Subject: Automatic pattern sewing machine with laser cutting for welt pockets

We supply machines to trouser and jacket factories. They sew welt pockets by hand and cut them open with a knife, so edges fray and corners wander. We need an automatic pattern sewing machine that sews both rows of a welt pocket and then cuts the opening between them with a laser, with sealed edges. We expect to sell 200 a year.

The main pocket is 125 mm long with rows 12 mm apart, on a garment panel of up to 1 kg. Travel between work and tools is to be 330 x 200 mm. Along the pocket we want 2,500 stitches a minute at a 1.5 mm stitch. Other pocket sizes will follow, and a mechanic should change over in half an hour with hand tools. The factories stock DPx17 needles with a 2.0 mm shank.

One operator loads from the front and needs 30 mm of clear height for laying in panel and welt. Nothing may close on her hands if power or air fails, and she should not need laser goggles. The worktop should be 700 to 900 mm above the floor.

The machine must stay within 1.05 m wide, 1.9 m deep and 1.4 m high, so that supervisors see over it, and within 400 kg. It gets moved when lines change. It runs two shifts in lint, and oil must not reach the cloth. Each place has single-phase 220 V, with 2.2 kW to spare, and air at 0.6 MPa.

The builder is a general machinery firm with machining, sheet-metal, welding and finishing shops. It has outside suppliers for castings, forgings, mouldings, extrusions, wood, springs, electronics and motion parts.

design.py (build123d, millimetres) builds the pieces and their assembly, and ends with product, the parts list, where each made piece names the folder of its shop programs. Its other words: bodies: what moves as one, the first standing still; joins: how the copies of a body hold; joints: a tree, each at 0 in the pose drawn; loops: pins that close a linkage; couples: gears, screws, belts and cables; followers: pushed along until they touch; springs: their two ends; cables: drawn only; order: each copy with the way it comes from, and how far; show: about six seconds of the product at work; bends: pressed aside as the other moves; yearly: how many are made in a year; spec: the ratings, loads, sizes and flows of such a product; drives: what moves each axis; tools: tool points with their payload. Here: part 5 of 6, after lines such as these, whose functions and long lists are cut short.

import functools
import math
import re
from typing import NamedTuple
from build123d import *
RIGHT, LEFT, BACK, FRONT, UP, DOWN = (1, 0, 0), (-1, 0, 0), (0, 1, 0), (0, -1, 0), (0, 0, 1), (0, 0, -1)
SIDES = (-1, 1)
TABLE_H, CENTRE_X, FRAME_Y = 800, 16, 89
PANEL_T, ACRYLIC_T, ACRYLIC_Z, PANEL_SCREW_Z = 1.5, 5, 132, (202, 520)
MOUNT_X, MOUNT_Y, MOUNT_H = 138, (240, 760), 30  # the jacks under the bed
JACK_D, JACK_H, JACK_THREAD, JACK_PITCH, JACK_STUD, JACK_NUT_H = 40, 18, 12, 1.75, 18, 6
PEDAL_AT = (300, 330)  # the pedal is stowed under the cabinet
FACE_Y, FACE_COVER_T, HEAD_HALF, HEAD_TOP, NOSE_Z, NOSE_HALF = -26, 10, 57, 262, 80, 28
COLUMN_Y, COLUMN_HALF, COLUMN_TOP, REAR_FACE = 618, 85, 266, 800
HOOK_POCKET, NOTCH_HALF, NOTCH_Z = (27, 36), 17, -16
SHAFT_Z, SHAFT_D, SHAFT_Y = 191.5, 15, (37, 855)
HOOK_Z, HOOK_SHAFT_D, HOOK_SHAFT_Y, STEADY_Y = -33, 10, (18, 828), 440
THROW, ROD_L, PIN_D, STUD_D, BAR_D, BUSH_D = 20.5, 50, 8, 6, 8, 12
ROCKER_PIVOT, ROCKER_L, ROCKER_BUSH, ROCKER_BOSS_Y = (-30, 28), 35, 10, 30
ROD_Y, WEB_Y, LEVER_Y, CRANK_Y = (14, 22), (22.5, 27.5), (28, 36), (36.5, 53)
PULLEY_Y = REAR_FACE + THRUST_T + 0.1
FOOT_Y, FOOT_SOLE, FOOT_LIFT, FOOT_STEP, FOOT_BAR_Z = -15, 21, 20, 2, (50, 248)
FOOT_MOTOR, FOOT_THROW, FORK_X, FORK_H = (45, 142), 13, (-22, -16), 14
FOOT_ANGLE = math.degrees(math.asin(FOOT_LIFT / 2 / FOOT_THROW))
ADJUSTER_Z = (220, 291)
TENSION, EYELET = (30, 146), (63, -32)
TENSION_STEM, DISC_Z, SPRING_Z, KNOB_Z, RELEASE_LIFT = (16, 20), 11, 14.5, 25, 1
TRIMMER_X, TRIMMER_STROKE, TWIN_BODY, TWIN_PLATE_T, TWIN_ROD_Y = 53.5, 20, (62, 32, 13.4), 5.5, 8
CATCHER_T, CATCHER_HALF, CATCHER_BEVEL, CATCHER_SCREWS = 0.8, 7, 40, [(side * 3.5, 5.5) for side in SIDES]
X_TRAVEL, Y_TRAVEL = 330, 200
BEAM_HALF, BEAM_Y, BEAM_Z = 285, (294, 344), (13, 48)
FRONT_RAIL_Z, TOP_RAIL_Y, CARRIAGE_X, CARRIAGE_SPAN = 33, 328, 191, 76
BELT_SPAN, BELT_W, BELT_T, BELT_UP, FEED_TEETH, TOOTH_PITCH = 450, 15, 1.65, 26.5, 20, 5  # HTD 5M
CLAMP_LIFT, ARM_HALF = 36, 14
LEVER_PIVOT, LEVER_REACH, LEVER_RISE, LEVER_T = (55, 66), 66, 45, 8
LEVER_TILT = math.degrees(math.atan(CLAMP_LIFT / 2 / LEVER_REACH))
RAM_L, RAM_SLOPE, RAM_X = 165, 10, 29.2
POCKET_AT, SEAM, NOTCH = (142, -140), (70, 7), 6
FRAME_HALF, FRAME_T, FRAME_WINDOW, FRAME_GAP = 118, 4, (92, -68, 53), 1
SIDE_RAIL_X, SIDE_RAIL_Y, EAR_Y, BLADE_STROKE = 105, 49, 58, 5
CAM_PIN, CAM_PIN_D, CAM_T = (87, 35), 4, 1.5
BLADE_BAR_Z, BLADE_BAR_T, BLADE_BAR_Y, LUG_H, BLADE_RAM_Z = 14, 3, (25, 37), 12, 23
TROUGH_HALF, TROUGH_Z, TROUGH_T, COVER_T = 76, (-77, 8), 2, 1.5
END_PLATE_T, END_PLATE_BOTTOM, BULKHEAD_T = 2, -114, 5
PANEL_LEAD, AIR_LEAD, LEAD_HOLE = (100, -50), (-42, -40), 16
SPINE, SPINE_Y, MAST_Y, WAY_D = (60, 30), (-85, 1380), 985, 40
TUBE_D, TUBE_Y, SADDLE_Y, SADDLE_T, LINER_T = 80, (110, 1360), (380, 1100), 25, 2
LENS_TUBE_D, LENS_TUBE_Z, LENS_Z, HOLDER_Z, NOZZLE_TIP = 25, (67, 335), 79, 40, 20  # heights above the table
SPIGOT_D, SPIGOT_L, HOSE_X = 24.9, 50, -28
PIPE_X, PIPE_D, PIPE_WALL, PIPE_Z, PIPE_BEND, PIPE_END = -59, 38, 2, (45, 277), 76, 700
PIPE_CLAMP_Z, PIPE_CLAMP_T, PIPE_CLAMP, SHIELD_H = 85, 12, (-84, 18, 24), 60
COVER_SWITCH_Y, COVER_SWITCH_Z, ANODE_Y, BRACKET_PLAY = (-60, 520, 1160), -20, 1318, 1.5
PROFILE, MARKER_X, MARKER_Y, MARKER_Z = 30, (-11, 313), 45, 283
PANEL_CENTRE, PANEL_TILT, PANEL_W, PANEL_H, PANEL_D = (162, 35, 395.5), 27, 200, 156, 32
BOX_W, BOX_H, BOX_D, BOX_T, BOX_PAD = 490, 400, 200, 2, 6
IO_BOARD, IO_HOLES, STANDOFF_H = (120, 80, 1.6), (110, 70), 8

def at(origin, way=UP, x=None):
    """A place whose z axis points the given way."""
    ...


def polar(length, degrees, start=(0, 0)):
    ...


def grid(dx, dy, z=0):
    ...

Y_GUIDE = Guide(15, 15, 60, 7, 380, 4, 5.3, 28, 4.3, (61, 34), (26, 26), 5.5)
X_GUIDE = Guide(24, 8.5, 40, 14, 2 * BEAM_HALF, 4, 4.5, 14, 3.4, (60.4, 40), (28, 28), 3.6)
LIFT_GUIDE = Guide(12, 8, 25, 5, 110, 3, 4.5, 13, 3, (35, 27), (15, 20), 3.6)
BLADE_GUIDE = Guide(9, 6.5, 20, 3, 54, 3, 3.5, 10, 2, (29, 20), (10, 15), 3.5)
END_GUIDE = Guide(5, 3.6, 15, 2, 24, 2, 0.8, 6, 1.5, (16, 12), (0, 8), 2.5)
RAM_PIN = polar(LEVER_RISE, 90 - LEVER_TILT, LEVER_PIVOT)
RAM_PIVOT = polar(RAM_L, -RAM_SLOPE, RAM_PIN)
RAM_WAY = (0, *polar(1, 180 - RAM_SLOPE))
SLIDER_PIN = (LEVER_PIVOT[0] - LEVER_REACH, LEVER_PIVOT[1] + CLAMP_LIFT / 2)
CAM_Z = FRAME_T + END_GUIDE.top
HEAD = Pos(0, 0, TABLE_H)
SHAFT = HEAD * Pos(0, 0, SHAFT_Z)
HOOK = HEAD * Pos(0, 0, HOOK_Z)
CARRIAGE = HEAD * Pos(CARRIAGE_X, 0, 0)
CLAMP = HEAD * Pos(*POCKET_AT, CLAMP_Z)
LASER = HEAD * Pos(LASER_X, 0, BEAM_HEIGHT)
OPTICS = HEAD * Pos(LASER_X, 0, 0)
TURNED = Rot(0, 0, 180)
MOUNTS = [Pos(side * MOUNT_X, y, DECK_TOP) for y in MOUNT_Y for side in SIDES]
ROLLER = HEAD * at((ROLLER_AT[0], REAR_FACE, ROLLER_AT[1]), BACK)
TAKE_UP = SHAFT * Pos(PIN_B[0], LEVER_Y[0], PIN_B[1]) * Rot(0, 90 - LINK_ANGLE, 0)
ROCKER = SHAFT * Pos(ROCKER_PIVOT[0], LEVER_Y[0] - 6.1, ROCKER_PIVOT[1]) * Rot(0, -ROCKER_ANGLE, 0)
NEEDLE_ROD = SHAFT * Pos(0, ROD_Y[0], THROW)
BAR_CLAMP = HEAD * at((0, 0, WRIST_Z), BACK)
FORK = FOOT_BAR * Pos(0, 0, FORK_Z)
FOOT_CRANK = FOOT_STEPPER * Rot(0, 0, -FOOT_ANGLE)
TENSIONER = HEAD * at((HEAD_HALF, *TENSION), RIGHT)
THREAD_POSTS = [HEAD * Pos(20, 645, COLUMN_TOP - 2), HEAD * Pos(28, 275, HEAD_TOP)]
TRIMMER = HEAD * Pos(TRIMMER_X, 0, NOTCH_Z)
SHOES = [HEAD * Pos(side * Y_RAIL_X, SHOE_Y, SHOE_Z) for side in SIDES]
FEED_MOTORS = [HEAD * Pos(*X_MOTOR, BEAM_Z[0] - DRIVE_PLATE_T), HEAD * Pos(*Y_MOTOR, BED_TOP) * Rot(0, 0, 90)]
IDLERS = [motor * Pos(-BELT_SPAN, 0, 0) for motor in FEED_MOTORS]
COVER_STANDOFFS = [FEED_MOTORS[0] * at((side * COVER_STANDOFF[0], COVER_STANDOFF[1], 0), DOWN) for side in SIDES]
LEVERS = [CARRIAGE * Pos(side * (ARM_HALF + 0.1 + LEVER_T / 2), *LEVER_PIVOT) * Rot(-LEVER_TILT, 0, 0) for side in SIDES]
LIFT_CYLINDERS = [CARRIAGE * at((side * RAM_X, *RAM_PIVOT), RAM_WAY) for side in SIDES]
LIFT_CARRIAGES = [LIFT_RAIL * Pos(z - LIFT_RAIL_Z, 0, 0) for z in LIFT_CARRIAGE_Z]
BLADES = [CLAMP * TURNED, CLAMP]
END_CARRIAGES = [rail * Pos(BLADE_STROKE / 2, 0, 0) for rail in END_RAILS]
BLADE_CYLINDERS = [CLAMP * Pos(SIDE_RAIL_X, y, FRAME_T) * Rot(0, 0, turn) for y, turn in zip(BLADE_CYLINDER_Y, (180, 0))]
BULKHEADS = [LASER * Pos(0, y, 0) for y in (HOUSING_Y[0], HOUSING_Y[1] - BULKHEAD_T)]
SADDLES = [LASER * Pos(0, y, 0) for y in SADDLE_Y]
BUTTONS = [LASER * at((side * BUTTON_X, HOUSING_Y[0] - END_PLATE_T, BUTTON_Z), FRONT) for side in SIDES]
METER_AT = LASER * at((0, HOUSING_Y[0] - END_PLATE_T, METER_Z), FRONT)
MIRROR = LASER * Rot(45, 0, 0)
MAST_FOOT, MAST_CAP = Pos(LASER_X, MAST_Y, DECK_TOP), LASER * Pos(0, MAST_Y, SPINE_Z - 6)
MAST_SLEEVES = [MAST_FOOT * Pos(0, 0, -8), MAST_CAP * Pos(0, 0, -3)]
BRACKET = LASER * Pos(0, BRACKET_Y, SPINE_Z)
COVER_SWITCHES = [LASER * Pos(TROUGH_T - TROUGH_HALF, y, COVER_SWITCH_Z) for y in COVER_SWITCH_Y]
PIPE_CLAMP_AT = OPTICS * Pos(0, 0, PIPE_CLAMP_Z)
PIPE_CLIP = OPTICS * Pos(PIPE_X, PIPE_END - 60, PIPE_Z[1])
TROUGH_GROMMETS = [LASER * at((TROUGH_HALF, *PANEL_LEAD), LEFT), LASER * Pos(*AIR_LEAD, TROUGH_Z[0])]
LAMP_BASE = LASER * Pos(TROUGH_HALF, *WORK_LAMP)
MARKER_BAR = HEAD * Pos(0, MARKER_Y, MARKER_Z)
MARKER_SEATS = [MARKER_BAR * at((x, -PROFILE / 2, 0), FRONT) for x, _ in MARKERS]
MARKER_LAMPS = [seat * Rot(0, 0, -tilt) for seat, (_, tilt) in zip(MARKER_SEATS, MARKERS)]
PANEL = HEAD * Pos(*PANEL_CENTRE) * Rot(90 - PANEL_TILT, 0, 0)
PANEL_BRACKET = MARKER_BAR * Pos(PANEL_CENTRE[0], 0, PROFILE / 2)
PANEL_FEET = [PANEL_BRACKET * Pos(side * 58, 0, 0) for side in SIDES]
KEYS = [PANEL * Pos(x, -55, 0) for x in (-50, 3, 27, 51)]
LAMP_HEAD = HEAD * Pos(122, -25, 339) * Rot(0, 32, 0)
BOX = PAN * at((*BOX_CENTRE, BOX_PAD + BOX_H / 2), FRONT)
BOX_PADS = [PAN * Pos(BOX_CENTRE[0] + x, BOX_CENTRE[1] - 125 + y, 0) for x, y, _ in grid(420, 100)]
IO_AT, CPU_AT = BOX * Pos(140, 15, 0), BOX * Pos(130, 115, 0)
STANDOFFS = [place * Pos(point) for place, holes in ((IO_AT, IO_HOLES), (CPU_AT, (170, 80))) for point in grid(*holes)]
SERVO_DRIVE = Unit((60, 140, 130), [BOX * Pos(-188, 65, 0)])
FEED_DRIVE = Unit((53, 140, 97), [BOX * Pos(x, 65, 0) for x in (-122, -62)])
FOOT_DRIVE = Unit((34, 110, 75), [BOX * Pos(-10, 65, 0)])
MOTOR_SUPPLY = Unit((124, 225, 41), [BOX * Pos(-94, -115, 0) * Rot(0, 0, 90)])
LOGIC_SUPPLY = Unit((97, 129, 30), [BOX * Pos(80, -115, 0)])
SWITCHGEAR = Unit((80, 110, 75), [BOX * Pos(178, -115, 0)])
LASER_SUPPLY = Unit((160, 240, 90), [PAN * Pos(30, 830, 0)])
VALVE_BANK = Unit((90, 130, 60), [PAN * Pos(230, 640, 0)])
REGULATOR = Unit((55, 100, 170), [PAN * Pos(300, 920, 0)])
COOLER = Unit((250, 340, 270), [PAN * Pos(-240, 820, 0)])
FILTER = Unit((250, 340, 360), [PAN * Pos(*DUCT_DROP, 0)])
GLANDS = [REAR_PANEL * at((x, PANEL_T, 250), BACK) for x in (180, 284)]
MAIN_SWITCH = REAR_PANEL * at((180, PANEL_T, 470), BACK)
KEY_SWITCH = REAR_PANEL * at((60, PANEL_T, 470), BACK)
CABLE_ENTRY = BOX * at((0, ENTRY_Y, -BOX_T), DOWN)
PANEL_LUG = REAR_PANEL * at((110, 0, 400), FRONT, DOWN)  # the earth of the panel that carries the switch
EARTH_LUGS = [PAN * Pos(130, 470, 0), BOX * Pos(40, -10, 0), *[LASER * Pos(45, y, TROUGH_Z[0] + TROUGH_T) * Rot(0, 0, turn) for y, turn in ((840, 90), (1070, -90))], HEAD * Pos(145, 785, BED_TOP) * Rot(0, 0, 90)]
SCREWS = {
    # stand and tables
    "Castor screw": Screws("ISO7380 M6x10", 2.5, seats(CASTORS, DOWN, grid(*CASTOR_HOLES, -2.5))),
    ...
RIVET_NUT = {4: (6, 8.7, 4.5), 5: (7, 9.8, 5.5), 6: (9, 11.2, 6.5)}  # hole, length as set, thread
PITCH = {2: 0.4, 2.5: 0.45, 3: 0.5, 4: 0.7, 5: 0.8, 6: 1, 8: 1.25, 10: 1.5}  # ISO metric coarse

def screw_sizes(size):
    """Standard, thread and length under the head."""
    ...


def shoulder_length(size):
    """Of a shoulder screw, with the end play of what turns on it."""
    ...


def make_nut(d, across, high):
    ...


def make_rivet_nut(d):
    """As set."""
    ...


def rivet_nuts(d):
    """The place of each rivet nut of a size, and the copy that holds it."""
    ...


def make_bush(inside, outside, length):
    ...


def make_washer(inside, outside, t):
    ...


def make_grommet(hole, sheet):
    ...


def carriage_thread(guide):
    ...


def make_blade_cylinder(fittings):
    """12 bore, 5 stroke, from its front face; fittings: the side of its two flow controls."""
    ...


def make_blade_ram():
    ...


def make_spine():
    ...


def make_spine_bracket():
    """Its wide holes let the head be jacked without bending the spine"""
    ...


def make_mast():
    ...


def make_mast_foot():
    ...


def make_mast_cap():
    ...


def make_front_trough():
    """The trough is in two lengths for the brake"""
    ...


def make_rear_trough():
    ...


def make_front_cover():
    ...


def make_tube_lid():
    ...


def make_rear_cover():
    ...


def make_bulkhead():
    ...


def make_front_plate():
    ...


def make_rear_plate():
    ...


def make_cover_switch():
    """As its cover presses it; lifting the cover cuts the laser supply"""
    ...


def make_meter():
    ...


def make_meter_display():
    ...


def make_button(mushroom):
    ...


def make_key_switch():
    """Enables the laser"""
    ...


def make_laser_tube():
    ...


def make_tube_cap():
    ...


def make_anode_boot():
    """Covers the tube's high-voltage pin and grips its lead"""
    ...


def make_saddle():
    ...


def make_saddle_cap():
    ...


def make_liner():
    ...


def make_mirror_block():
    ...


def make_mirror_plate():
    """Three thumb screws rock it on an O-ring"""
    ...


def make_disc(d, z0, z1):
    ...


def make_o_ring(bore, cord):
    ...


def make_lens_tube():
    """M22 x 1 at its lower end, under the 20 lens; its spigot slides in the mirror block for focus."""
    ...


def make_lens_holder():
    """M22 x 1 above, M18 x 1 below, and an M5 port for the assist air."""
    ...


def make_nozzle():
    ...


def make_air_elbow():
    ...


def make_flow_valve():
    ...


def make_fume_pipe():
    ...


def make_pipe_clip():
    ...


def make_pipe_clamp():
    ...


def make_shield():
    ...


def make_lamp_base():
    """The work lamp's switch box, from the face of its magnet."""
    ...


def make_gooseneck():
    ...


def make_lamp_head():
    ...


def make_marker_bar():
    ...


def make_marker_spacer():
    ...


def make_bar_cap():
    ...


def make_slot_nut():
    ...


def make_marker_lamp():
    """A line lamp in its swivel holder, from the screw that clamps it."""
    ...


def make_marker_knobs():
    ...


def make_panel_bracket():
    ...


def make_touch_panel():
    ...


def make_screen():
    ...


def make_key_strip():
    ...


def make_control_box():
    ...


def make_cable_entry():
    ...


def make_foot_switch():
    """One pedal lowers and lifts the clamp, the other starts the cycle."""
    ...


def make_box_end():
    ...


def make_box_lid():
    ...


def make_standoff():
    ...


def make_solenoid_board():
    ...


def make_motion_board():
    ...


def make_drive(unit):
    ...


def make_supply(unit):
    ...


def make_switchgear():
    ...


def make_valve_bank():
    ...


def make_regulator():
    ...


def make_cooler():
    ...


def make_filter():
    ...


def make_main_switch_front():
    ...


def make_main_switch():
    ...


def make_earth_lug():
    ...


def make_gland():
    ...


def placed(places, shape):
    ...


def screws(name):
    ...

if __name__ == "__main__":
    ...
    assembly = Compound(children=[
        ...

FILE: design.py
        BLADE_CYLINDERS[1] * make_blade_cylinder(1),  # Rear blade cylinder-1
        *placed(BLADE_CYLINDERS, make_blade_ram()),  # Blade ram
        CLAMP * at((SIDE_RAIL_X, -EAR_Y - 10, BLADE_RAM_Z), FRONT) * make_bush(3.2, 6, 22),  # Ram spacer-1
        LASER * make_spine(),  # Spine-1
        BRACKET * make_spine_bracket(),  # Spine bracket-1
        MAST_FOOT * make_mast(),  # Mast-1
        MAST_FOOT * make_mast_foot(),  # Mast foot-1
        MAST_CAP * make_mast_cap(),  # Mast cap-1
        *placed(MAST_SLEEVES, make_bush(WAY_D - 3, WAY_D + 0.3, 42)),  # Mast sleeve
        LASER * make_front_trough(),  # Front trough-1
        LASER * make_rear_trough(),  # Rear trough-1
        *placed(TROUGH_GROMMETS, make_grommet(LEAD_HOLE, TROUGH_T)),  # Trough grommet
        *placed(BULKHEADS, make_bulkhead()),  # Bulkhead
        LASER * make_front_cover(),  # Front cover-1
        LASER * make_tube_lid(),  # Tube lid-1
        LASER * make_rear_cover(),  # Rear cover-1
        LASER * make_front_plate(),  # Front plate-1
        LASER * make_rear_plate(),  # Rear plate-1
        *placed(COVER_SWITCHES, make_cover_switch()),  # Cover switch
        METER_AT * make_meter(),  # Meter-1
        METER_AT * make_meter_display(),  # Meter display-1
        BUTTONS[0] * make_button(True),  # Stop button-1
        BUTTONS[1] * make_button(False),  # Start button-1
        KEY_SWITCH * make_key_switch(),  # Key switch-1
        *placed([*[button * at((0, 0, -END_PLATE_T), DOWN) for button in BUTTONS], KEY_SWITCH * at((0, 0, -PANEL_T), DOWN)], make_nut(22, 27, 6)),  # Button nut
        LASER * at((0, TUBE_Y[0], 0), BACK) * make_laser_tube(),  # Laser tube-1
        *placed([LASER * at((0, y, 0), way) for y, way in zip(TUBE_Y, (BACK, FRONT))], make_tube_cap()),  # Tube cap
        *placed(SADDLES, make_saddle()),  # Saddle
        *placed(SADDLES, make_saddle_cap()),  # Saddle cap
        *placed(SADDLES, make_liner()),  # Liner
        LASER * Pos(0, ANODE_Y, 0) * make_anode_boot(),  # Anode boot-1
        LASER * make_mirror_block(),  # Mirror block-1
        MIRROR * make_mirror_plate(),  # Mirror plate-1
        MIRROR * make_disc(25, 0.3, 3),  # Mirror-1
        MIRROR * Pos(0, 0, 0.85) * make_o_ring(28, 2),  # Mirror ring-1
        OPTICS * make_lens_tube(),  # Lens tube-1
        OPTICS * make_disc(20, LENS_Z, LENS_Z + 2),  # Lens-1
        OPTICS * Pos(0, 0, LENS_Z - 0.6) * make_o_ring(17, 1.5),  # Lens ring-1
        OPTICS * make_lens_holder(),  # Lens holder-1
        OPTICS * make_nozzle(),  # Nozzle-1
        OPTICS * at((-14, 0, HOLDER_Z + 18), LEFT, FRONT) * make_air_elbow(),  # Air elbow-1
        OPTICS * Pos(-29, -6, 165) * make_flow_valve(),  # Flow valve-1
        OPTICS * Pos(PIPE_X, 0, 0) * make_fume_pipe(),  # Fume pipe-1
        PIPE_CLIP * make_pipe_clip(),  # Pipe clip-1
        PIPE_CLAMP_AT * make_pipe_clamp(),  # Pipe clamp-1
        PIPE_CLAMP_AT * Pos(HOSE_X, 0, 0) * make_bush(6.4, 10.3, PIPE_CLAMP_T),  # Hose sleeve-1
        PIPE_CLAMP_AT * make_shield(),  # Shield-1
        LAMP_BASE * at((0, 0, 0), RIGHT) * make_disc(20, 0, 5),  # Lamp magnet-1
        LAMP_BASE * make_lamp_base(),  # Lamp base-1
        LAMP_BASE * Pos(22, -15, 7) * make_gooseneck(),  # Gooseneck-1
        LAMP_HEAD * make_lamp_head(),  # Lamp head-1
        MARKER_BAR * make_marker_bar(),  # Marker bar-1
        MARKER_BAR * make_marker_spacer(),  # Marker spacer-1
        MARKER_BAR * at((MARKER_X[1], 0, 0), RIGHT) * make_bar_cap(),  # Bar cap-1
        *placed(MARKER_SEATS + PANEL_FEET, make_slot_nut()),  # Slot nut
        *placed(MARKER_LAMPS, make_marker_lamp()),  # Marker lamp
        *placed(MARKER_LAMPS, make_marker_knobs()),  # Marker knobs
        PANEL_BRACKET * make_panel_bracket(),  # Panel bracket-1
        PANEL * make_touch_panel(),  # Touch panel-1
        PANEL * make_screen(),  # Screen-1
        PANEL * make_key_strip(),  # Key strip-1
        *placed(KEYS[:2], make_disc(17, 0, 1)),  # Orange key
        KEYS[2] * make_disc(17, 0, 1),  # Blue key-1
        KEYS[3] * make_disc(17, 0, 1),  # Green key-1
        BOX * make_control_box(),  # Control box-1
        *placed([BOX, BOX * TURNED], make_box_end()),  # Box end
        BOX * make_box_lid(),  # Box lid-1
        CABLE_ENTRY * make_cable_entry(),  # Cable entry-1
        Pos(*PEDAL_AT, 0) * make_foot_switch(),  # Foot switch-1
        *placed(BOX_PADS, make_bush(6.6, 24, BOX_PAD)),  # Box pad
        *placed(STANDOFFS + COVER_STANDOFFS, make_standoff()),  # Standoff
        *placed([standoff * at((0, 0, -BOX_T), DOWN) for standoff in STANDOFFS], make_nut(3, 5.5, 2.4)),  # Standoff nut
        IO_AT * Pos(0, 0, STANDOFF_H) * make_solenoid_board(),  # Solenoid board-1
        CPU_AT * Pos(0, 0, STANDOFF_H) * make_motion_board(),  # Motion board-1
        *placed(SERVO_DRIVE.places, make_drive(SERVO_DRIVE)),  # Servo drive
        *placed(FEED_DRIVE.places, make_drive(FEED_DRIVE)),  # Feed drive
        *placed(FOOT_DRIVE.places, make_drive(FOOT_DRIVE)),  # Foot drive
        *placed(MOTOR_SUPPLY.places, make_supply(MOTOR_SUPPLY)),  # Motor supply
        *placed(LOGIC_SUPPLY.places, make_supply(LOGIC_SUPPLY)),  # Logic supply
        *placed(SWITCHGEAR.places, make_switchgear()),  # Switchgear
        *placed(LASER_SUPPLY.places, make_supply(LASER_SUPPLY)),  # Laser supply
        *placed(VALVE_BANK.places, make_valve_bank()),  # Valve bank
        *placed(REGULATOR.places, make_regulator()),  # Regulator
        *placed(COOLER.places, make_cooler()),  # Cooler
        *placed(FILTER.places, make_filter()),  # Fume filter
        MAIN_SWITCH * make_main_switch(),  # Main switch-1
        MAIN_SWITCH * make_main_switch_front(),  # Main switch front-1
        *placed([*EARTH_LUGS, PANEL_LUG], make_earth_lug()),  # Earth lug
        PANEL_LUG * Pos(0, 0, 1) * make_nut(4, 7, 3.2),  # Earth nut-1
        PANEL_LUG * at((0, 0, -PANEL_T), DOWN) * make_washer(4.3, 8, 0.5),  # Earth washer-1
        *placed(GLANDS, make_gland()),  # Gland
        *placed([gland * at((0, 0, -PANEL_T), DOWN) for gland in GLANDS], make_nut(20, 24, 5)),  # Gland nut
        *placed([place for place, _ in rivet_nuts(4)], make_rivet_nut(4)),  # M4 rivet nut
        *placed([place for place, _ in rivet_nuts(5)], make_rivet_nut(5)),  # M5 rivet nut
        *placed([place for place, _ in rivet_nuts(6)], make_rivet_nut(6)),  # M6 rivet nut
        *screws("Castor screw"),  # Castor screw
        *screws("Front panel screw"),  # Front panel screw
        *screws("Side panel screw"),  # Side panel screw
        *screws("Rear panel screw"),  # Rear panel screw
        *screws("Mount screw"),  # Mount screw
        *screws("Board screw"),  # Board screw
        *screws("Table top screw"),  # Table top screw
        *screws("Spout screw"),  # Spout screw
        *screws("Column bolt"),  # Column bolt
        *screws("Face cover screw"),  # Face cover screw
        *screws("Thread guide screw"),  # Thread guide screw
        *screws("Top cover screw"),  # Top cover screw
        *screws("Winder screw"),  # Winder screw
        *screws("Carrier screw"),  # Carrier screw
        *screws("Oil tank screw"),  # Oil tank screw
        *screws("Guard screw"),  # Guard screw
        *screws("Crank screw"),  # Crank screw
        *screws("Crank pin screw"),  # Crank pin screw
        *screws("Rod screw"),  # Rod screw
        *screws("Rocker screw"),  # Rocker screw
        *screws("Bar clamp screw"),  # Bar clamp screw
        *screws("Rocker pin screw"),  # Rocker pin screw
        *screws("Needle screw"),  # Needle screw
        *screws("Fork screw"),  # Fork screw
        *screws("Fork pin"),  # Fork pin
        *screws("Foot crank screw"),  # Foot crank screw
        *screws("Foot motor screw"),  # Foot motor screw
        *screws("Foot screw"),  # Foot screw
        *screws("Steady screw"),  # Steady screw
        *screws("Hook screw"),  # Hook screw
        *screws("Collar screw"),  # Collar screw
        *screws("Roller bolt"),  # Roller bolt
        *screws("Finger screw"),  # Finger screw
        *screws("Needle plate screw"),  # Needle plate screw
        *screws("Fixed knife screw"),  # Fixed knife screw
        *screws("Moving knife screw"),  # Moving knife screw
        *screws("Main pulley screw"),  # Main pulley screw
        *screws("Hook pulley screw"),  # Hook pulley screw
        *screws("Coupling screw"),  # Coupling screw
        *screws("Handwheel screw"),  # Handwheel screw
        *screws("Pillar bolt"),  # Pillar bolt
        *screws("Servo screw"),  # Servo screw
        *screws("Hood screw"),  # Hood screw
        *screws("Y rail screw"),  # Y rail screw
        *screws("Shoe screw"),  # Shoe screw
        *screws("Beam screw"),  # Beam screw
        *screws("X rail screw"),  # X rail screw
        *screws("Front plate screw"),  # Front plate screw
        *screws("Top plate screw"),  # Top plate screw
        *screws("Corner screw"),  # Corner screw
        *screws("Feed motor screw"),  # Feed motor screw
        *screws("Feed pulley screw"),  # Feed pulley screw
        *screws("Idler screw"),  # Idler screw
        *screws("X drive screw"),  # X drive screw
        *screws("X idler screw"),  # X idler screw
        *screws("Y drive screw"),  # Y drive screw
        *screws("Belt guard screw"),  # Belt guard screw
        *screws("Shoe cover screw"),  # Shoe cover screw
        *screws("Motor cover screw"),  # Motor cover screw
        *screws("Guard clip screw"),  # Guard clip screw
        *screws("Carriage clip screw"),  # Carriage clip screw
        *screws("Jaw screw"),  # Jaw screw
        *screws("X grip screw"),  # X grip screw
        *screws("Y grip screw"),  # Y grip screw
        *screws("Home switch screw"),  # Home switch screw
        *screws("Clamp arm screw"),  # Clamp arm screw
        *screws("Feed plate screw"),  # Feed plate screw
        *screws("Block screw"),  # Block screw
        *screws("Lift rail screw"),  # Lift rail screw
        *screws("Slider screw"),  # Slider screw
        *screws("Gib screw"),  # Gib screw
        *screws("Lower gib screw"),  # Lower gib screw
        *screws("Wear pad screw"),  # Wear pad screw
        *screws("Lever screw"),  # Lever screw
        *screws("Rod eye screw"),  # Rod eye screw
        *screws("Trunnion screw"),  # Trunnion screw
        *screws("Frame screw"),  # Frame screw
        *screws("Strip screw"),  # Strip screw
        *screws("Edge stop screw"),  # Edge stop screw
        *screws("Side rail screw"),  # Side rail screw
        *screws("Ear screw"),  # Ear screw
        *screws("Lug screw"),  # Lug screw
        *screws("Front ram screw"),  # Front ram screw
        *screws("Rear ram screw"),  # Rear ram screw
        *screws("Blade cylinder screw"),  # Blade cylinder screw
        *screws("Twin cylinder screw"),  # Twin cylinder screw
        *screws("End blade screw"),  # End blade screw
        *screws("Long blade screw"),  # Long blade screw
        *screws("End rail screw"),  # End rail screw
        *screws("Frame corner screw"),  # Frame corner screw
        *screws("Bracket bolt"),  # Bracket bolt
        *screws("Spine screw"),  # Spine screw
        *screws("Mast foot screw"),  # Mast foot screw
        *screws("Mast cap screw"),  # Mast cap screw
        *screws("Trough screw"),  # Trough screw
        *screws("Saddle screw"),  # Saddle screw
        *screws("Saddle cap screw"),  # Saddle cap screw
        *screws("Mirror block screw"),  # Mirror block screw
        *screws("Mirror screw"),  # Mirror screw
        *screws("Focus screw"),  # Focus screw
        *screws("Pipe clamp screw"),  # Pipe clamp screw
        *screws("Shield screw"),  # Shield screw
        *screws("Pipe clip screw"),  # Pipe clip screw
        *screws("Cover screw"),  # Cover screw
        *screws("Cover switch screw"),  # Cover switch screw
        *screws("End plate screw"),  # End plate screw
        *screws("Marker bar screw"),  # Marker bar screw
        *screws("Panel foot screw"),  # Panel foot screw
        *screws("Touch panel screw"),  # Touch panel screw
        *screws("Control box screw"),  # Control box screw
        *screws("Box lid screw"),  # Box lid screw
        *screws("Cable entry screw"),  # Cable entry screw
        *screws("Drive screw"),  # Drive screw
        *screws("Earth screw"),  # Earth screw
        *screws("Bed earth screw"),  # Bed earth screw
        *screws("Panel earth screw"),  # Panel earth screw
        *screws("Main switch screw"),  # Main switch screw
        *screws("Circuit board screw"),  # Circuit board screw
        *screws("Equipment screw"),  # Equipment screw
    ])


# What each piece is

WHITE, BLUE, BRIGHT, STEEL, BLACKENED, ANODISED = "#d2d5c8 paint", "#0a52a8 paint", "chrome", "steel", "blackened steel", "aluminium"
S235, DC01, C45, CASE_STEEL, SHAFT_STEEL, TOOL_STEEL = "mild steel S235", "steel DC01", "steel C45", "case-hardening steel 16MnCr5", "hardened shaft steel", "tool steel O1"
SS304, SS301, AL6061, POM = "stainless steel 304", "stainless spring steel 301", "aluminium 6061-T6", "acetal (POM)"
# Cut edges that neither the tumbler nor a program breaks are brushed by hand, 0.2 to 0.5, before the coat
MADE = {
    (S235, WHITE): [
        "Sill", "Side sill", "Top rail", "Side rail", "Bearer", "Post", "Castor plate", "Floor pan", "Deck", "Table post", "Table arm",
        "Spine", "Mast", "Mast foot", "Mast cap", "Bulkhead", "Top cover", "Panel bracket",
    ],
    (DC01, WHITE): ["Belt hood", "Hood side", "Belt guard", "Front trough", "Rear trough", "Front cover", "Tube lid", "Rear cover", "Front plate", "Rear plate", "Control box", "Box end", "Box lid"],
    (S235, "zinc steel"): ["Idler bracket"],
    (S235, BLACKENED): ["Beam stop"],
    (DC01, BLUE): ["Side panel", "Rear panel"],
    ("cast iron", WHITE): ["Bed", "Arm"],
    (AL6061, WHITE): ["Face cover", "Spine bracket"],
    (AL6061, ANODISED): [
        "Motor plate", "Pillar", "Bearing carrier", "Handwheel", "Steady", "Shoe", "Beam", "Motor bracket", "Belt jaw", "X belt grip", "Y belt grip",
        "Carriage front", "Carriage top", "Clamp arm", "Slide block", "Drive lug", "Mirror block", "Mirror plate", "Pipe clamp", "Marker spacer",
    ],
    (AL6061, "#18181a paint"): ["Edge stop", "Lens tube", "Nozzle"],
    (AL6061, "#a01828 paint"): ["Lens holder"],
    ("aluminium 6063-T6", ANODISED): ["Marker bar"],
    (SS304, BRIGHT): ["Table top", "Fume pipe", "Take-up guard", "Thread guide"],
    (SS304, "stainless steel"): ["Feed plate", "Clamp frame", "Blade bar", "Blade cam", "Position finger", "Shoe cover", "Motor cover"],
    (SS301, "stainless steel"): ["Front strip", "Rear strip", "Long blade", "End blade", "Shim"],
    (SHAFT_STEEL, STEEL): ["Main shaft", "Hook shaft", "Needle bar", "Foot bar"],
    (C45, "nickel"): ["Take-up lever", "Foot", "Slider", "Lift lever", "Lower gib", "Needle plate"],
    (C45, BLACKENED): ["Jack", "Gib", "Crank", "Rocker", "Foot fork", "Foot crank"],
    (POM, "black plastic"): ["Wear pad"],
    (CASE_STEEL, STEEL): ["Crank pin", "Needle rod", "Bar clamp"],
    (TOOL_STEEL, STEEL): ["Fixed knife", "Moving knife"],
    ("free-cutting steel 11SMnPb30", "nickel"): ["Thread post", "Adjuster"],
    ("phosphor bronze", "bronze"): ["Upper bush"],
    ("spring steel", STEEL): ["Foot spring", "Tension spring"],
    (POM, "#e8e2c8 plastic"): ["Tension knob", "Saddle", "Saddle cap"],
    ("acrylic", "#0a52a8 plastic"): ["Front panel"],
    ("acrylic", "clear"): ["Shield"],
    ("phenolic laminate", "#b5cdb0 plastic"): ["Template"],
    ("phenolic laminate", "#8fb89a plastic"): ["Rear table skin"],
    ("plywood", "plywood"): ["Table board"],
    ("plywood", "#8fb89a paint"): ["Rear table"],
    ("FR4", "green plastic"): ["Solenoid board"],
}


def thread(d, pitch, start, way, length, male=False):
    return {"male": male, "d": d, "pitch": pitch, "from": list(start), "to": list(Vector(start) + Vector(way) * length)}


def tapped(d, points, way, length):
    return [thread(d, PITCH[d], point, way, length) for point in points]


def bought(name, finish=STEEL, grams=None, threads=(), **more):
    return {"bought": name, "finish": finish, **({"grams": grams} if grams else {}), **({"threads": list(threads)} if threads else {}), **more}


def carriage(guide, name, grams):
    return bought(name, STEEL, grams, tapped(carriage_thread(guide), grid(*guide.pattern, guide.top), DOWN, guide.deep))


def screw_entry(size):
    standard, d, length = screw_sizes(size)
    if standard == "SHOULDER":
        pin, run = size.split()[1].split("x")
        return bought(f"{'low-head ' * (d == 8)}shoulder screw {pin} x {run}, M{d:g} x {length:g}", BLACKENED, threads=[thread(d, PITCH[d], (0, 0, -shoulder_length(size)), DOWN, length, True)])
    if standard == "MICRO":
        return bought(f"precision screw M{d:g} x {length:g} with thin pan head", "stainless steel", threads=[thread(d, PITCH[d], (0, 0, 0), DOWN, length, True)])
    if standard == "THUMB":
        return bought(f"knurled adjusting screw M{d:g} x {length:g}", "brass", threads=[thread(d, PITCH[d], (0, 0, 0), DOWN, length, True)])
    return {"bought": size} if standard in ("ISO4762", "ISO4026") else {"bought": size, "finish": "zinc steel"}


BLACK, GREY, DARK_RED = "black plastic", "#b4b8b6 plastic", "#6e1420 plastic"
SERVO_NAME = "AC servo motor, 80 flange, 220 V 750 W, 2.4 N m, 3000 rpm, with encoder and rear shaft"
FEED_MOTOR_NAME, FOOT_MOTOR_NAME = "closed-loop stepper motor NEMA 34, 48 V 6 A, 8.5 N m, keyed shaft", "closed-loop stepper motor NEMA 23, 48 V 3 A, 1 N m, with absolute encoder"
LIFT_NAME, BLADE_NAME = "round air cylinder, 25 bore, 25 stroke, with rod eye, pilot check valves and two reed switches", "side-mounted block air cylinder, 12 bore, 5 stroke, with reed switch"
TENSION_NAME, ROLLER_NAME = "thread tension with discs 24, check spring and release solenoid 24 V 4 W", "eccentric belt tensioner, roller 32 on sealed ball bearings"
TWIN_NAME, HOOK_NAME, CASTOR_NAME = "twin-rod air cylinder, 6 bore, 20 stroke, with reed switch", "double-size rotary hook, oil-fed, complete with bobbin case and bobbin", "levelling castor 75 with die-cast body and screw-down foot, 250 kg"
PANEL_NAME, METER_NAME, TUBE_NAME = "7 inch touch panel 24 V 8 W with keys", "panel milliammeter 30 mA with power knob, 5 V", "CO2 laser tube 80 W, 80 x 1250, water-cooled"
LAMP_NAME, WORK_LAMP_NAME = "line marker lamp 24 V 5 mW in swivel holder", "gooseneck LED work lamp 24 V 1 W with switch and magnetic base"
SWITCH_NAME = "two-pole main switch 400 V 16 A, plate 48 x 48, holes 36"
BOUGHT = {
    **{f"M{d} rivet nut": bought(f"steel rivet nut M{d} with small head, as set", "zinc steel", threads=tapped(d, [(0, 0, -length)], UP, threaded)) for d, (_, length, threaded) in RIVET_NUT.items()},
    "Castor fork": bought(CASTOR_NAME, WHITE, 850),
    "Castor wheel": bought(CASTOR_NAME, "black rubber", 130),
    "Jack nut": {"bought": "ISO4035 M12"},
    "Pivot nut": {"bought": "ISO7040 M6"},
    "Standoff nut": {"bought": "ISO4032 M3"},
    "Earth nut": {"bought": "ISO4032 M4"},
    "Trunnion washer": {"bought": "ISO7089 M8"},
    "M6 washer": {"bought": "ISO7089 M6"},
    "Earth washer": bought("toothed lock washer M4", "zinc steel"),
    "Disc spring": bought("disc spring 20 x 10.2 x 0.8, 1.35 high when free", BLACKENED, material="spring steel"),
    "Bundle clip": bought("rubber-lined P-clip 14", "black rubber", 6),
    "Hose clip": bought("rubber-lined P-clip 12", "black rubber", 5),
    "Cable tie": bought("cable tie 2.5", "#e8e8e0 plastic", material="PA6", flexible=True),
    "Cable entry": bought("split cable entry frame 468 x 31 with rubber jaws and strain relief", BLACK, 160),
    "Foot switch": bought("twin foot switch 24 V 2 A", "#2c2e30 paint", 600),
    "Cover switch": bought("plunger interlock switch, positive break, 24 V 2 A", BLACK, 30, tapped(4, [(0, side * 10, 0) for side in SIDES], RIGHT, 8)),
    "Key switch": bought("key switch 22, one normally open contact, 24 V 2 A", BLACK, 60, [thread(22, 1, (0, 0, 0), DOWN, 14, True)]),
    "Anode boot": bought("silicone anode boot, 40 kV", "#e4e0d8 plastic", material="silicone"),
    "Oil tank": bought("clear oil tank 25 ml with three wick outlets", "#e6d9a0 plastic", 40),
    "Oil nipple": bought("hose nipple M8 for 4 tube", "brass", threads=[thread(8, PITCH[8], (0, 0, 0), DOWN, 7, True)]),
    "Oil cap": bought("press-in wick oiler 8.4 for 4 tube", "brass"),
    "Drain plug": bought("oil-proof rubber plug for a 9 hole", "black rubber", material="rubber NBR"),
    "Buffer": bought("steel stop pin 15 x 13 with urethane sleeve and M6 stud", "black rubber", 10, [thread(6, 1, (0, 0, 0), DOWN, 7, True)]),
    "Glide film": bought("self-adhesive PTFE glide film 0.2, cut to shape", "#d8d4c4 plastic", 50),
    "Grip facing": bought("self-adhesive rubber strip 12 x 1", "#8a8c88 plastic", material="rubber"),
    "Mast sleeve": bought("rubber sleeve 37 x 40 x 42", "black rubber", material="rubber"),
    "Hose sleeve": bought("rubber sleeve 6 x 10 x 12", "black rubber", material="rubber"),
    "Eyelet": bought("ceramic thread eyelet 3 x 6 x 5", "#e8e2d8 plastic", 0.4),
    "Spool pin": bought("spool pin 8 x 80 with M6 stem", "nickel", threads=[thread(6, 1, (0, 0, 0), DOWN, 8, True)]),
    "Main switch": bought(SWITCH_NAME, BLACK, 55, tapped(4, grid(36, 36, -PANEL_T), DOWN, 12)),
    "Main switch front": bought(SWITCH_NAME, GREY, 17),
    "Duct spout": bought("duct flange 75", "zinc steel", 190),
    "Duct": bought("corrugated duct 75", "#dfe2e0 plastic", 380, material="PVC", flexible=True),
    "Duct clip": bought("worm-drive hose clip 70 to 90", "stainless steel", 24, flexible=True),
    "Deck grommet": bought("rubber grommet for a 60 hole", "black rubber", material="rubber"),
    "Trough grommet": bought("rubber grommet for a 16 hole", "black rubber", material="rubber"),
    "Column dowel": {"bought": "ISO2338 8x24"},
    "Diamond pin": bought("hardened diamond locating pin, shank 8 p6 x 10, collar 12 x 2, head 7.97 x 12"),
    "Bed dowel": {"bought": "ISO2338 4x12"},
    "Cam pin": {"bought": "ISO2338 4x8"},
    "Feed key": bought("parallel key 5 x 5 x 20"),
    "Rocker pin": bought("hardened dowel pin 6 x 24"),
    "Slider pin": bought("hardened dowel pin 6 x 60"),
    "Face plug": bought("rubber plug for a 10 hole", "#4a4e4c plastic", material="rubber"),
    "Bobbin winder": bought("electric bobbin winder 24 V 10 W", GREY, 160),
    "Main bush": bought("sintered bronze bush 15 x 21 x 25", "bronze"),
    "Lower bush": bought("sintered bronze bush 8 x 12 x 16", "bronze"),
    "Hook bush": bought("sintered bronze bush 10 x 16 x 16", "bronze"),
    "Rocker bush": bought("sintered bronze bush 6 x 10 x 6", "bronze"),
    "Thrust washer": bought("bronze thrust washer 15 x 28 x 1", "bronze"),
    "Main bearing": bought("sealed needle bearing HK1516, greased", STEEL, 15),
    "Hook bearing": bought("sealed needle bearing HK1012, greased", STEEL, 5),
    "Hook collar": bought("shaft collar 10 x 20 x 10", BLACKENED, threads=tapped(5, [(HOOK_SHAFT_D / 2, 0, 5)], RIGHT, 5)),
    "Wrist bearing": bought("needle bearing HK0608, greased", STEEL, 2),
    "Thread ring": bought("split thread guide ring for an 8 needle bar", BRIGHT, material="spring steel"),
    "Needle bearing": bought("needle bearing HK0808, greased", STEEL, 3),
    "Needle": bought("sewing needle DPx17 Nm 90", BRIGHT),
    "Servo motor": bought(SERVO_NAME, "black paint", 2700),
    "Servo shaft": bought(SERVO_NAME, STEEL),
    "Coupling": bought("jaw coupling 40 x 50, bores 15 and 19, 17 N m", ANODISED, 130, [thread(5, 0.8, (r, 0, z), RIGHT, 20 - r) for r, z in ((SHAFT_D / 2, 10), (9.5, 40))]),
    "Main pulley": bought("timing pulley HTD 5M, 40 teeth, bore 15", ANODISED, 170, tapped(5, [(SHAFT_D / 2, 0, 4.5)], RIGHT, 10.5)),
    "Hook pulley": bought("timing pulley HTD 5M, 20 teeth, bore 10", ANODISED, 45, tapped(4, [(HOOK_SHAFT_D / 2, 0, 4.5)], RIGHT, 6.5)),
    "Feed pulley": bought("timing pulley HTD 5M, 20 teeth, steel, bore 14 with keyway", STEEL, 95, tapped(4, [(7, 0, 4.5)], RIGHT, 5)),
    "Idler": bought("toothed idler HTD 5M, 20 teeth, on ball bearings, bore 10", ANODISED, 55),
    "Hook belt": bought("timing belt HTD 610-5M-15", "black rubber", 35, material="rubber"),
    "Roller hub": bought(ROLLER_NAME, STEEL, 55),
    "Belt roller": bought(ROLLER_NAME, STEEL, 60),
    "Feed belt": bought("steel-cord timing belt HTD 1000-5M-15", "black rubber", 65, material="rubber"),
    "Hook": bought(HOOK_NAME, BRIGHT, 70, tapped(4, [(0, 27, HOOK_SHAFT_D / 2)], UP, 4)),
    "Hook basket": bought(HOOK_NAME, BRIGHT, 30),
    "Bobbin case": bought(HOOK_NAME, BRIGHT, 14),
    "Bobbin": bought(HOOK_NAME, ANODISED, 3),
    "Tension body": bought(TENSION_NAME, "nickel", 55, [thread(TENSION_STEM[0], 1, (0, 0, 0), DOWN, TENSION_STEM[1], True), thread(6, 1, (0, 0, 40), DOWN, 18, True)]),
    "Tension disc": bought(TENSION_NAME, BRIGHT),
    "Check spring": bought(TENSION_NAME, BRIGHT),
    "Release washer": bought(TENSION_NAME, "nickel"),
    "Adjuster nut": {"bought": "ISO4035 M12x1"},
    "Foot motor": bought(FOOT_MOTOR_NAME, "black paint", 680),
    "Foot motor shaft": bought(FOOT_MOTOR_NAME, STEEL),
    "Feed motor": bought(FEED_MOTOR_NAME, "black paint", 3800),
    "Feed motor shaft": bought(FEED_MOTOR_NAME, STEEL),
    "Y rail": bought("profile rail 15 x 380", STEEL, 550),
    "X rail": bought("wide miniature profile rail 24 x 570", STEEL, 850),
    "Blade rail": bought("miniature profile rail 9 x 54", STEEL, 20),
    "Lift rail": bought("miniature profile rail 12 x 110", STEEL, 70),
    "End rail": bought("miniature profile rail 5 x 24", STEEL, 3),
    "Y carriage": carriage(Y_GUIDE, "ball carriage for profile rail 15", 180),
    "X carriage": carriage(X_GUIDE, "long ball carriage for wide miniature profile rail 24", 103),
    "Blade carriage": carriage(BLADE_GUIDE, "ball carriage for miniature profile rail 9", 16),
    "Lift carriage": carriage(LIFT_GUIDE, "ball carriage for miniature profile rail 12", 34),
    "End carriage": carriage(END_GUIDE, "ball carriage for miniature profile rail 5", 4),
    "Home switch": bought("flat inductive proximity switch 24 V, range 4", "#d8b020 plastic", 12),
    "Packing foam": bought("block of packing foam", "#eceeee plastic", 35, material="foam", prop=True),
    "Lift cylinder": bought(LIFT_NAME, "stainless steel", 170),
    "Lift ram": bought(LIFT_NAME, BRIGHT, 100),
    "Trunnion spacer": bought("spacer sleeve 8 x 12 x 6"),
    "Ram spacer": bought("spacer sleeve 3.2 x 6 x 22"),
    "Front blade cylinder": bought(BLADE_NAME, ANODISED, 50),
    "Rear blade cylinder": bought(BLADE_NAME, ANODISED, 50),
    "Blade ram": bought(BLADE_NAME, BRIGHT, 10, tapped(3, [(0, -10, BLADE_RAM_Z - FRAME_T)], BACK, 10)),
    "Twin cylinder": bought(TWIN_NAME, ANODISED, 60),
    "Twin rods": bought(TWIN_NAME, BRIGHT, 15, tapped(3, [(-TWIN_PLATE_T, y, z) for y, z in CATCHER_SCREWS], RIGHT, TWIN_PLATE_T)),
    "Meter": bought(METER_NAME, BLACK, 55, material="ABS"),
    "Meter display": bought(METER_NAME, "#4c5a5e plastic", 5),
    "Stop button": bought("emergency stop button 22, two normally closed contacts, 24 V 2 A", "#c81e1e plastic", 55, [thread(22, 1, (0, 0, 0), DOWN, 14, True)]),
    "Start button": bought("push button 22, one normally open contact, 24 V 2 A", "#0c8a4c plastic", 40, [thread(22, 1, (0, 0, 0), DOWN, 14, True)]),
    "Button nut": bought("panel nut M22 x 1", BLACK, 3, [thread(22, 1, (0, 0, 0), UP, 6)]),
    "Laser tube": bought(TUBE_NAME, "clear", 2300, material="glass"),
    "Tube cap": bought(TUBE_NAME, ANODISED, 70),
    "Liner": bought("rubber sleeve 80 x 2, 25 wide", "black rubber", material="rubber"),
    "Mirror": bought("molybdenum laser mirror 25", BRIGHT, 14),
    "Mirror ring": {"bought": "ORING 28x2"},
    "Lens": bought("zinc selenide lens 20, focal length 76.2", "#e0b030 plastic", 3),
    "Lens ring": {"bought": "ORING 17x1.5"},
    "Air elbow": bought("push-in elbow M5 for 6 tube", "nickel", 8, [thread(5, 0.8, (0, 0, 0), DOWN, 4, True)]),
    "Flow valve": bought("in-line flow control for 6 tube", BLACK, 14),
    "Pipe clip": bought("pipe clip 38", "zinc steel"),
    "Lamp magnet": {"bought": "MAGNET 20x5"},
    "Lamp base": bought(WORK_LAMP_NAME, DARK_RED, 70),
    "Gooseneck": bought(WORK_LAMP_NAME, "#d8d8c8 plastic", 15),
    "Lamp head": bought(WORK_LAMP_NAME, DARK_RED, 20),
    "Bar cap": bought("soft end cap for profile 30", BLACK, material="TPE"),
    "Slot nut": bought("slot nut M5 for slot 8", "zinc steel", threads=tapped(5, [(0, 0, -2)], DOWN, 5.5)),
    "Marker lamp": bought(LAMP_NAME, "#18181a paint", 60),
    "Marker knobs": bought(LAMP_NAME, "nickel", 30, [thread(5, 0.8, (0, 0, 18), DOWN, 25, True)]),
    "Touch panel": bought(PANEL_NAME, GREY, 760, tapped(4, grid(50, 50, -PANEL_D), UP, 9)),
    "Screen": bought(PANEL_NAME, "#a9bfd2 plastic"),
    "Key strip": bought(PANEL_NAME, "#33383c plastic", 5),
    "Orange key": bought(PANEL_NAME, "#e8641e plastic", 1),
    "Blue key": bought(PANEL_NAME, "#1e6ed2 plastic", 1),
    "Green key": bought(PANEL_NAME, "#1e9a6e plastic", 1),
    "Box pad": bought("rubber pad 24 x 6 with steel sleeve", "black rubber", material="rubber"),
    "Standoff": bought("hexagon standoff M3 x 8, male and female", "brass", 2, [thread(3, 0.5, (0, 0, 0), DOWN, 5, True), *tapped(3, [(0, 0, STANDOFF_H)], DOWN, 6)]),
    "Motion board": bought("pattern sewing motion controller, four axes, 24 V 10 W", "green plastic", 180),
    "Servo drive": bought("servo drive 220 V 750 W, 13 A peak", "#3a3d40 plastic", 1400),
    "Feed drive": bought("closed-loop stepper drive 48 V, 8 A peak", BLACK, 560),
    "Foot drive": bought("closed-loop stepper drive 48 V, 5 A peak", BLACK, 280),
    "Motor supply": bought("power supply 220 V to 48 V 12.5 A, fused", ANODISED, 950),
    "Logic supply": bought("power supply 220 V to 24 V 4.5 A, fused", ANODISED, 340),
    "Switchgear": bought("16 A breaker, 25 A contactor and safety relay with delayed contacts on a rail", "#d8d8d4 plastic", 780),
    "Laser supply": bought("laser power supply 220 V, 28 kV 28 mA, fused", ANODISED, 2400),
    "Valve bank": bought("bank of four 5/2 solenoid valves 24 V 2.5 W, the first bistable with two coils", ANODISED, 900),
    "Regulator": bought("air filter regulator G1/4 with gauge, pressure switch and dump valve, 0.6 MPa", ANODISED, 480),

    "Cooler": bought("laser water cooler 220 V 100 W with flow switch", "#e2e4e2 paint", 11000),
    "Fume filter": bought("fume extractor 220 V 250 W with filter", "#c4c8c8 paint", 14000),
    "Earth lug": bought("ring terminal M4 for 2.5 mm2", "brass"),
    "Gland": bought("cable gland M20 x 1.5", BLACK, 10, [thread(20, 1.5, (0, 0, 0), DOWN, 10, True)]),
    "Gland nut": bought("gland nut M20 x 1.5", BLACK, 3, [thread(20, 1.5, (0, 0, 0), UP, 5)]),
}
TURNED_THREADS = {
    "Arm": [thread(12, 1, (0, FOOT_Y, HEAD_TOP), DOWN, 12), thread(TENSION_STEM[0], 1, (HEAD_HALF, *TENSION), LEFT, 11), *tapped(4, [post.position - HEAD.position for post in THREAD_POSTS], DOWN, 9)],
    "Jack": [thread(JACK_THREAD, JACK_PITCH, (0, 0, MOUNT_H + JACK_STUD), DOWN, MOUNT_H + JACK_STUD - JACK_H - 3, True)],
    "Bed": [thread(JACK_THREAD, JACK_PITCH, mount.position + (0, 0, MOUNT_H - TABLE_H), UP, JACK_STUD + 8) for mount in MOUNTS],
    "Adjuster": [thread(12, 1, (0, 0, 0), UP, ADJUSTER_Z[1] - ADJUSTER_Z[0] - 12, True)],
    "Thread post": [thread(4, 0.7, (0, 0, -8), UP, 8, True)],
    "Tension knob": [thread(6, 1, (0, 0, 0), UP, 18)],
    "Lens tube": [thread(22, 1, (0, 0, LENS_TUBE_Z[0]), UP, 9)],
    "Lens holder": [thread(22, 1, (0, 0, LENS_TUBE_Z[0]), UP, 8, True), thread(18, 1, (0, 0, HOLDER_Z), UP, 9)],
    "Nozzle": [thread(18, 1, (0, 0, HOLDER_Z), UP, 7, True)],
}
PIECES = {name: {"folder": re.sub("[ -]", "_", name.lower()), "material": material, "finish": finish} for (material, finish), names in MADE.items() for name in names}
PIECES.update({name: {**PIECES[name], "threads": threads} for name, threads in TURNED_THREADS.items()})
PIECES.update(BOUGHT)
PIECES.update({name: {**PIECES[name], "flexible": True} for name in ("Long blade", "End blade")})
PIECES.update({name: screw_entry(fixing.size) for name, fixing in SCREWS.items()})


# What moves, and what holds it


def copies(name, first=1, last=None):
    """Copies by their numbers; of a set of screws, all."""
    last = last or (len(SCREWS[name].seats) if name in SCREWS else first)
    return [f"{name}-{k}" for k in range(first, last + 1)]


def share(name, count, k):
    """The k-th lot of so many copies."""
    return copies(name, count * (k - 1) + 1, count * k)


def each(*names):
    return [copy for name in names for copy in ([name] if name[-1].isdigit() else copies(name))]


def point(place, *offset):
    return list((place * Pos(*offset)).position)


def blade_body(k, *more):
    return each(f"Blade bar-{k}", f"Long blade-{k}", f"Cam pin-{k}", f"Drive lug-{k}", f"Blade ram-{k}", *more) + share("Blade carriage", 2, k) + share("Ear screw", 4, k) + share("Lug screw", 4, k) + share("Long blade screw", 5, k)


HANDS = {1: "left", 2: "right"}
BODIES = {
    "frame": [],
    "beam": [
        *copies("Y carriage", 1, 4), *copies("Shoe", 1, 2), *copies("X rail", 1, 2), *copies("Buffer", 1, 2), *copies("Feed motor screw", 1, 4), *copies("Home switch screw", 1, 2), *copies("Jaw screw", 5, 8), *copies("Belt guard screw", 1, 2),
        *each("Shoe screw", "Beam", "Beam screw", "X rail screw", "Motor bracket", "Feed motor", "Idler bracket", "Idler screw-1", "X drive screw", "Feed belt", "Belt guard", "Home switch", "Y belt grip", "Y grip screw", "Belt jaw-2"),
        *each("X idler screw", "M6 washer-1", "M6 washer-2", "Shoe cover-1", "Shoe cover-2", "Shoe cover screw", "Motor cover", "Standoff-9", "Standoff-10", "Motor cover screw", "Bundle clip-1", "Bundle clip-2", "Guard clip screw"),
        *[f"M4 rivet nut-{k}" for k, (_, host) in enumerate(rivet_nuts(4), 1) if host == "Belt guard-1"],
    ],
    "carriage": [
        *copies("X carriage", 1, 4), *copies("Jaw screw", 1, 4), *copies("Trunnion spacer", 1, 2), *copies("Trunnion washer", 1, 2), *copies("Pivot nut", 1, 2),
        *each("Carriage front", "Carriage top", "Front plate screw", "Top plate screw", "Corner screw", "X belt grip", "X grip screw", "Belt jaw", "Feed plate", "Feed plate screw", "Shim", "Glide film", "Template"),
        *each("Clamp arm", "Clamp arm screw", "Slide block", "Block screw", "Gib", "Gib screw", "Lower gib", "Lower gib screw", "Lever screw", "Trunnion screw"),
        *each("Lift rail", "Lift rail screw", "Bundle clip-3", "Hose clip", "Carriage clip screw"),
    ],
    "clamp": [
        *copies("Blade rail", 1, 4), *copies("End rail", 1, 2), *copies("Lift carriage", 1, 2), *copies("Grip facing", 1, 2), *copies("Cable tie", 1, 2),
        *each("Slider", "Slider pin", "Wear pad", "Wear pad screw", "Clamp frame", "Frame screw", "Edge stop", "Edge stop screw", "Front strip", "Rear strip", "Strip screw"),
        *each("Side rail screw", "Front blade cylinder", "Rear blade cylinder", "Blade cylinder screw", "Slider screw", "End rail screw", "Frame corner screw"),
    ],
    **{f"{hand} lever": [f"Lift lever-{k}", f"Rod eye screw-{k}"] for k, hand in HANDS.items()},
    **{f"{hand} barrel": [f"Lift cylinder-{k}"] for k, hand in HANDS.items()},
    **{f"{hand} ram": [f"Lift ram-{k}"] for k, hand in HANDS.items()},
    **{f"{hand} blade": [f"End blade-{k}", f"Blade cam-{k}", f"End carriage-{k}", *share("End blade screw", 2, k)] for k, hand in HANDS.items()},
    "front blade": blade_body(1, "Ram spacer", "Front ram screw"),
    "rear blade": blade_body(2, "Rear ram screw"),
    "trimmer": each("Twin rods", "Moving knife", "Moving knife screw"),
    "release": each("Release washer"),
    "belt roller": each("Belt roller"),
    **{f"{axis} pulley": [f"Feed motor shaft-{k}", f"Feed key-{k}", f"Feed pulley-{k}", f"Feed pulley screw-{k}"] for k, axis in enumerate("xy", 1)},
    **{f"{axis} idler": [f"Idler-{k}"] for k, axis in enumerate("xy", 1)},
    "main shaft": each("Main shaft", "Crank", "Crank screw", "Crank pin", "Crank pin screw", "Rod screw", "Main pulley", "Main pulley screw", "Coupling", "Coupling screw", "Servo shaft", "Handwheel", "Handwheel screw"),
    "needle rod": each("Needle rod", "Needle bearing-1", "Wrist bearing"),
    "needle bar": each("Needle bar", "Bar clamp", "Bar clamp screw", "Thread ring", "Needle", "Needle screw"),
    "take-up": each("Take-up lever", "Needle bearing-2", "Rocker screw"),
    "rocker": each("Rocker", "Rocker bush-1", "Rocker bush-2"),
    "hook": each("Hook shaft", "Hook", "Hook screw", "Hook collar", "Collar screw", "Hook pulley", "Hook pulley screw"),
    "basket": each("Hook basket", "Bobbin case", "Bobbin"),
    "foot": each("Foot bar", "Foot", "Foot screw", "Foot fork", "Fork screw"),
    "foot crank": each("Foot crank", "Foot crank screw", "Foot motor shaft", "Fork pin"),
    "packing": each("Packing foam"),
}


def joint(name, kind, on, moves, place, axis, travel=None, **more):
    return {"name": name, "type": kind, "on": on, "moves": moves, "at": place, "axis": list(axis), **({"range": travel} if travel else {}), **more}


def hinge(body, on, place, axis, travel=None, **more):
    return joint(body, "hinge", on, body, place, axis, travel, **more)


def slide(body, on, place, axis, travel, **more):
    return joint(body, "slide", on, body, place, axis, travel, **more)


# The controller holds the feed to one lane under the head, with the clamp down, and the needle to a lowered foot
SEWING = {"y feed": -POCKET_AT[1], "clamp lift": -CLAMP_LIFT}
FOOT_DOWN, FOOT_UP = 2 * FOOT_ANGLE, FOOT_ANGLE + math.degrees(math.asin((FOOT_LIFT / 2 - FOOT_STEP) / FOOT_THROW))
RAM_STROKE = math.dist(polar(LEVER_RISE, 90 + LEVER_TILT, LEVER_PIVOT), RAM_PIVOT) - RAM_L
JOINTS = [
    joint("y feed", "slide", "frame", "beam", point(SHOES[0], 0, 0, 0), BACK, [0, Y_TRAVEL]),
    joint("x feed", "slide", "beam", "carriage", point(CARRIAGE, 0, BEAM_Y[0], FRONT_RAIL_Z), RIGHT, [-X_TRAVEL, 0], after=SEWING),
    joint("clamp lift", "slide", "carriage", "clamp", point(LIFT_CARRIAGES[0], 0, 0, LIFT_GUIDE.height), UP, [-CLAMP_LIFT, 0]),
    *[hinge(f"{hand} lever", "carriage", point(LEVERS[k - 1], 0, 0, 0), RIGHT) for k, hand in HANDS.items()],
    *[hinge(f"{hand} barrel", "carriage", point(LIFT_CYLINDERS[k - 1], 0, 0, 0), RIGHT) for k, hand in HANDS.items()],
    *[slide(f"{hand} ram", f"{hand} barrel", point(LIFT_CYLINDERS[k - 1], 0, 0, 100), RAM_WAY, [0, RAM_STROKE]) for k, hand in HANDS.items()],
    slide("front blade", "clamp", point(CLAMP, 0, -EAR_Y, BLADE_RAM_Z), BACK, [0, BLADE_STROKE]),
    slide("rear blade", "clamp", point(CLAMP, 0, EAR_Y, BLADE_RAM_Z), FRONT, [0, BLADE_STROKE]),
    slide("left blade", "clamp", point(END_CARRIAGES[0], 0, 0, END_GUIDE.height), RIGHT, [0, BLADE_STROKE]),
    slide("right blade", "clamp", point(END_CARRIAGES[1], 0, 0, END_GUIDE.height), LEFT, [0, BLADE_STROKE]),
    slide("trimmer", "frame", point(TRIMMER, 0, 0, TWIN_BODY[2] / 2), LEFT, [0, TRIMMER_STROKE]),
    slide("release", "frame", point(TENSIONER, 0, 0, SPRING_Z), RIGHT, [0, RELEASE_LIFT]),
    hinge("belt roller", "frame", point(ROLLER, 0, 0, PULLEY_Y + 18 - REAR_FACE), BACK),
    *[hinge(f"{axis} pulley", on, point(motor, 0, 0, BELT_UP), UP) for axis, on, motor in zip("xy", ("beam", "frame"), FEED_MOTORS)],
    *[hinge(f"{axis} idler", on, point(idler, 0, 0, BELT_UP), UP) for axis, on, idler in zip("xy", ("beam", "frame"), IDLERS)],
    hinge("main shaft", "frame", point(SHAFT, 0, CRANK_Y[1], 0), BACK, after={"foot crank": FOOT_DOWN}),
    hinge("needle rod", "main shaft", point(NEEDLE_ROD, 0, 4, 0), BACK),
    slide("needle bar", "frame", point(BAR_CLAMP, 0, 0, 0), UP, [-2 * THROW, 0]),
    hinge("take-up", "main shaft", point(TAKE_UP, 0, 4, 0), BACK),
    hinge("rocker", "frame", point(ROCKER, 0, 3, 0), BACK),
    hinge("hook", "frame", point(HOOK, 0, HOOK_POCKET[1], 0), BACK),
    hinge("basket", "hook", point(HOOK, 0, 8, 0), BACK),
    slide("foot", "frame", point(FORK, 0, 0, 0), UP, [-FOOT_LIFT, 0]),
    hinge("foot crank", "frame", point(FOOT_CRANK, 0, 0, 10), RIGHT, [0, FOOT_DOWN]),
    slide("packing", "frame", point(CLAMP, 0, 0, -CLAMP_LIFT / 2), FRONT, [0, 220], loose=True),
]
LOOPS = [
    {"between": ["needle rod", "needle bar"], "at": point(NEEDLE_ROD, 0, 4, -ROD_L), "axis": BACK},
    {"between": ["take-up", "rocker"], "at": point(ROCKER, ROCKER_L, 3, 0), "axis": BACK},
    {"between": ["basket", "frame"], "type": "slot", "at": point(HEAD, -15, -6, NOTCH_Z + 1), "axis": BACK, "along": RIGHT},  # a flat finger in a notch, with play for the thread
    *[{"between": [f"{hand} blade", f"{end} blade"], "type": "slot", "at": point(place, *CAM_PIN, CAM_Z + CAM_T / 2), "axis": UP, "along": (*polar(1, -45), 0)} for hand, end, place in zip(HANDS.values(), ("front", "rear"), BLADES)],
    *[{"between": [f"{hand} lever", "clamp"], "type": "slot", "at": point(CARRIAGE, side * 18, *SLIDER_PIN), "axis": RIGHT, "along": (0, *polar(1, -LEVER_TILT))} for side, hand in zip(SIDES, HANDS.values())],
    *[{"between": [f"{hand} ram", f"{hand} lever"], "at": point(CARRIAGE, side * RAM_X, *RAM_PIN), "axis": RIGHT} for side, hand in zip(SIDES, HANDS.values())],
]
COUPLES = [
    {"follows": "hook", "drive": "main shaft", "ratio": 2, "between": ["Hook pulley-1", "Main pulley-1"], "belt": "Hook belt-1"},
    {"follows": "belt roller", "drive": "main shaft", "between": ["Belt roller-1", "Main pulley-1"], "belt": "Hook belt-1", "crossed": True},
    *[{"follows": f"{axis} pulley", "drive": f"{axis} feed", "ratio": 360 / (FEED_TEETH * TOOTH_PITCH), "between": [f"Feed pulley-{k}", f"Belt jaw-{k}"], "belt": f"Feed belt-{k}"} for k, axis in enumerate("xy", 1)],
    *[{"follows": f"{axis} idler", "drive": f"{axis} pulley", "between": [f"Idler-{k}", f"Feed pulley-{k}"], "belt": f"Feed belt-{k}"} for k, axis in enumerate("xy", 1)],
]


def drive(name, fixed, moving, rated, peak, speed):
    return {"joint": name, "by": [fixed, moving], "rated": rated, "peak": peak, "speed": speed}
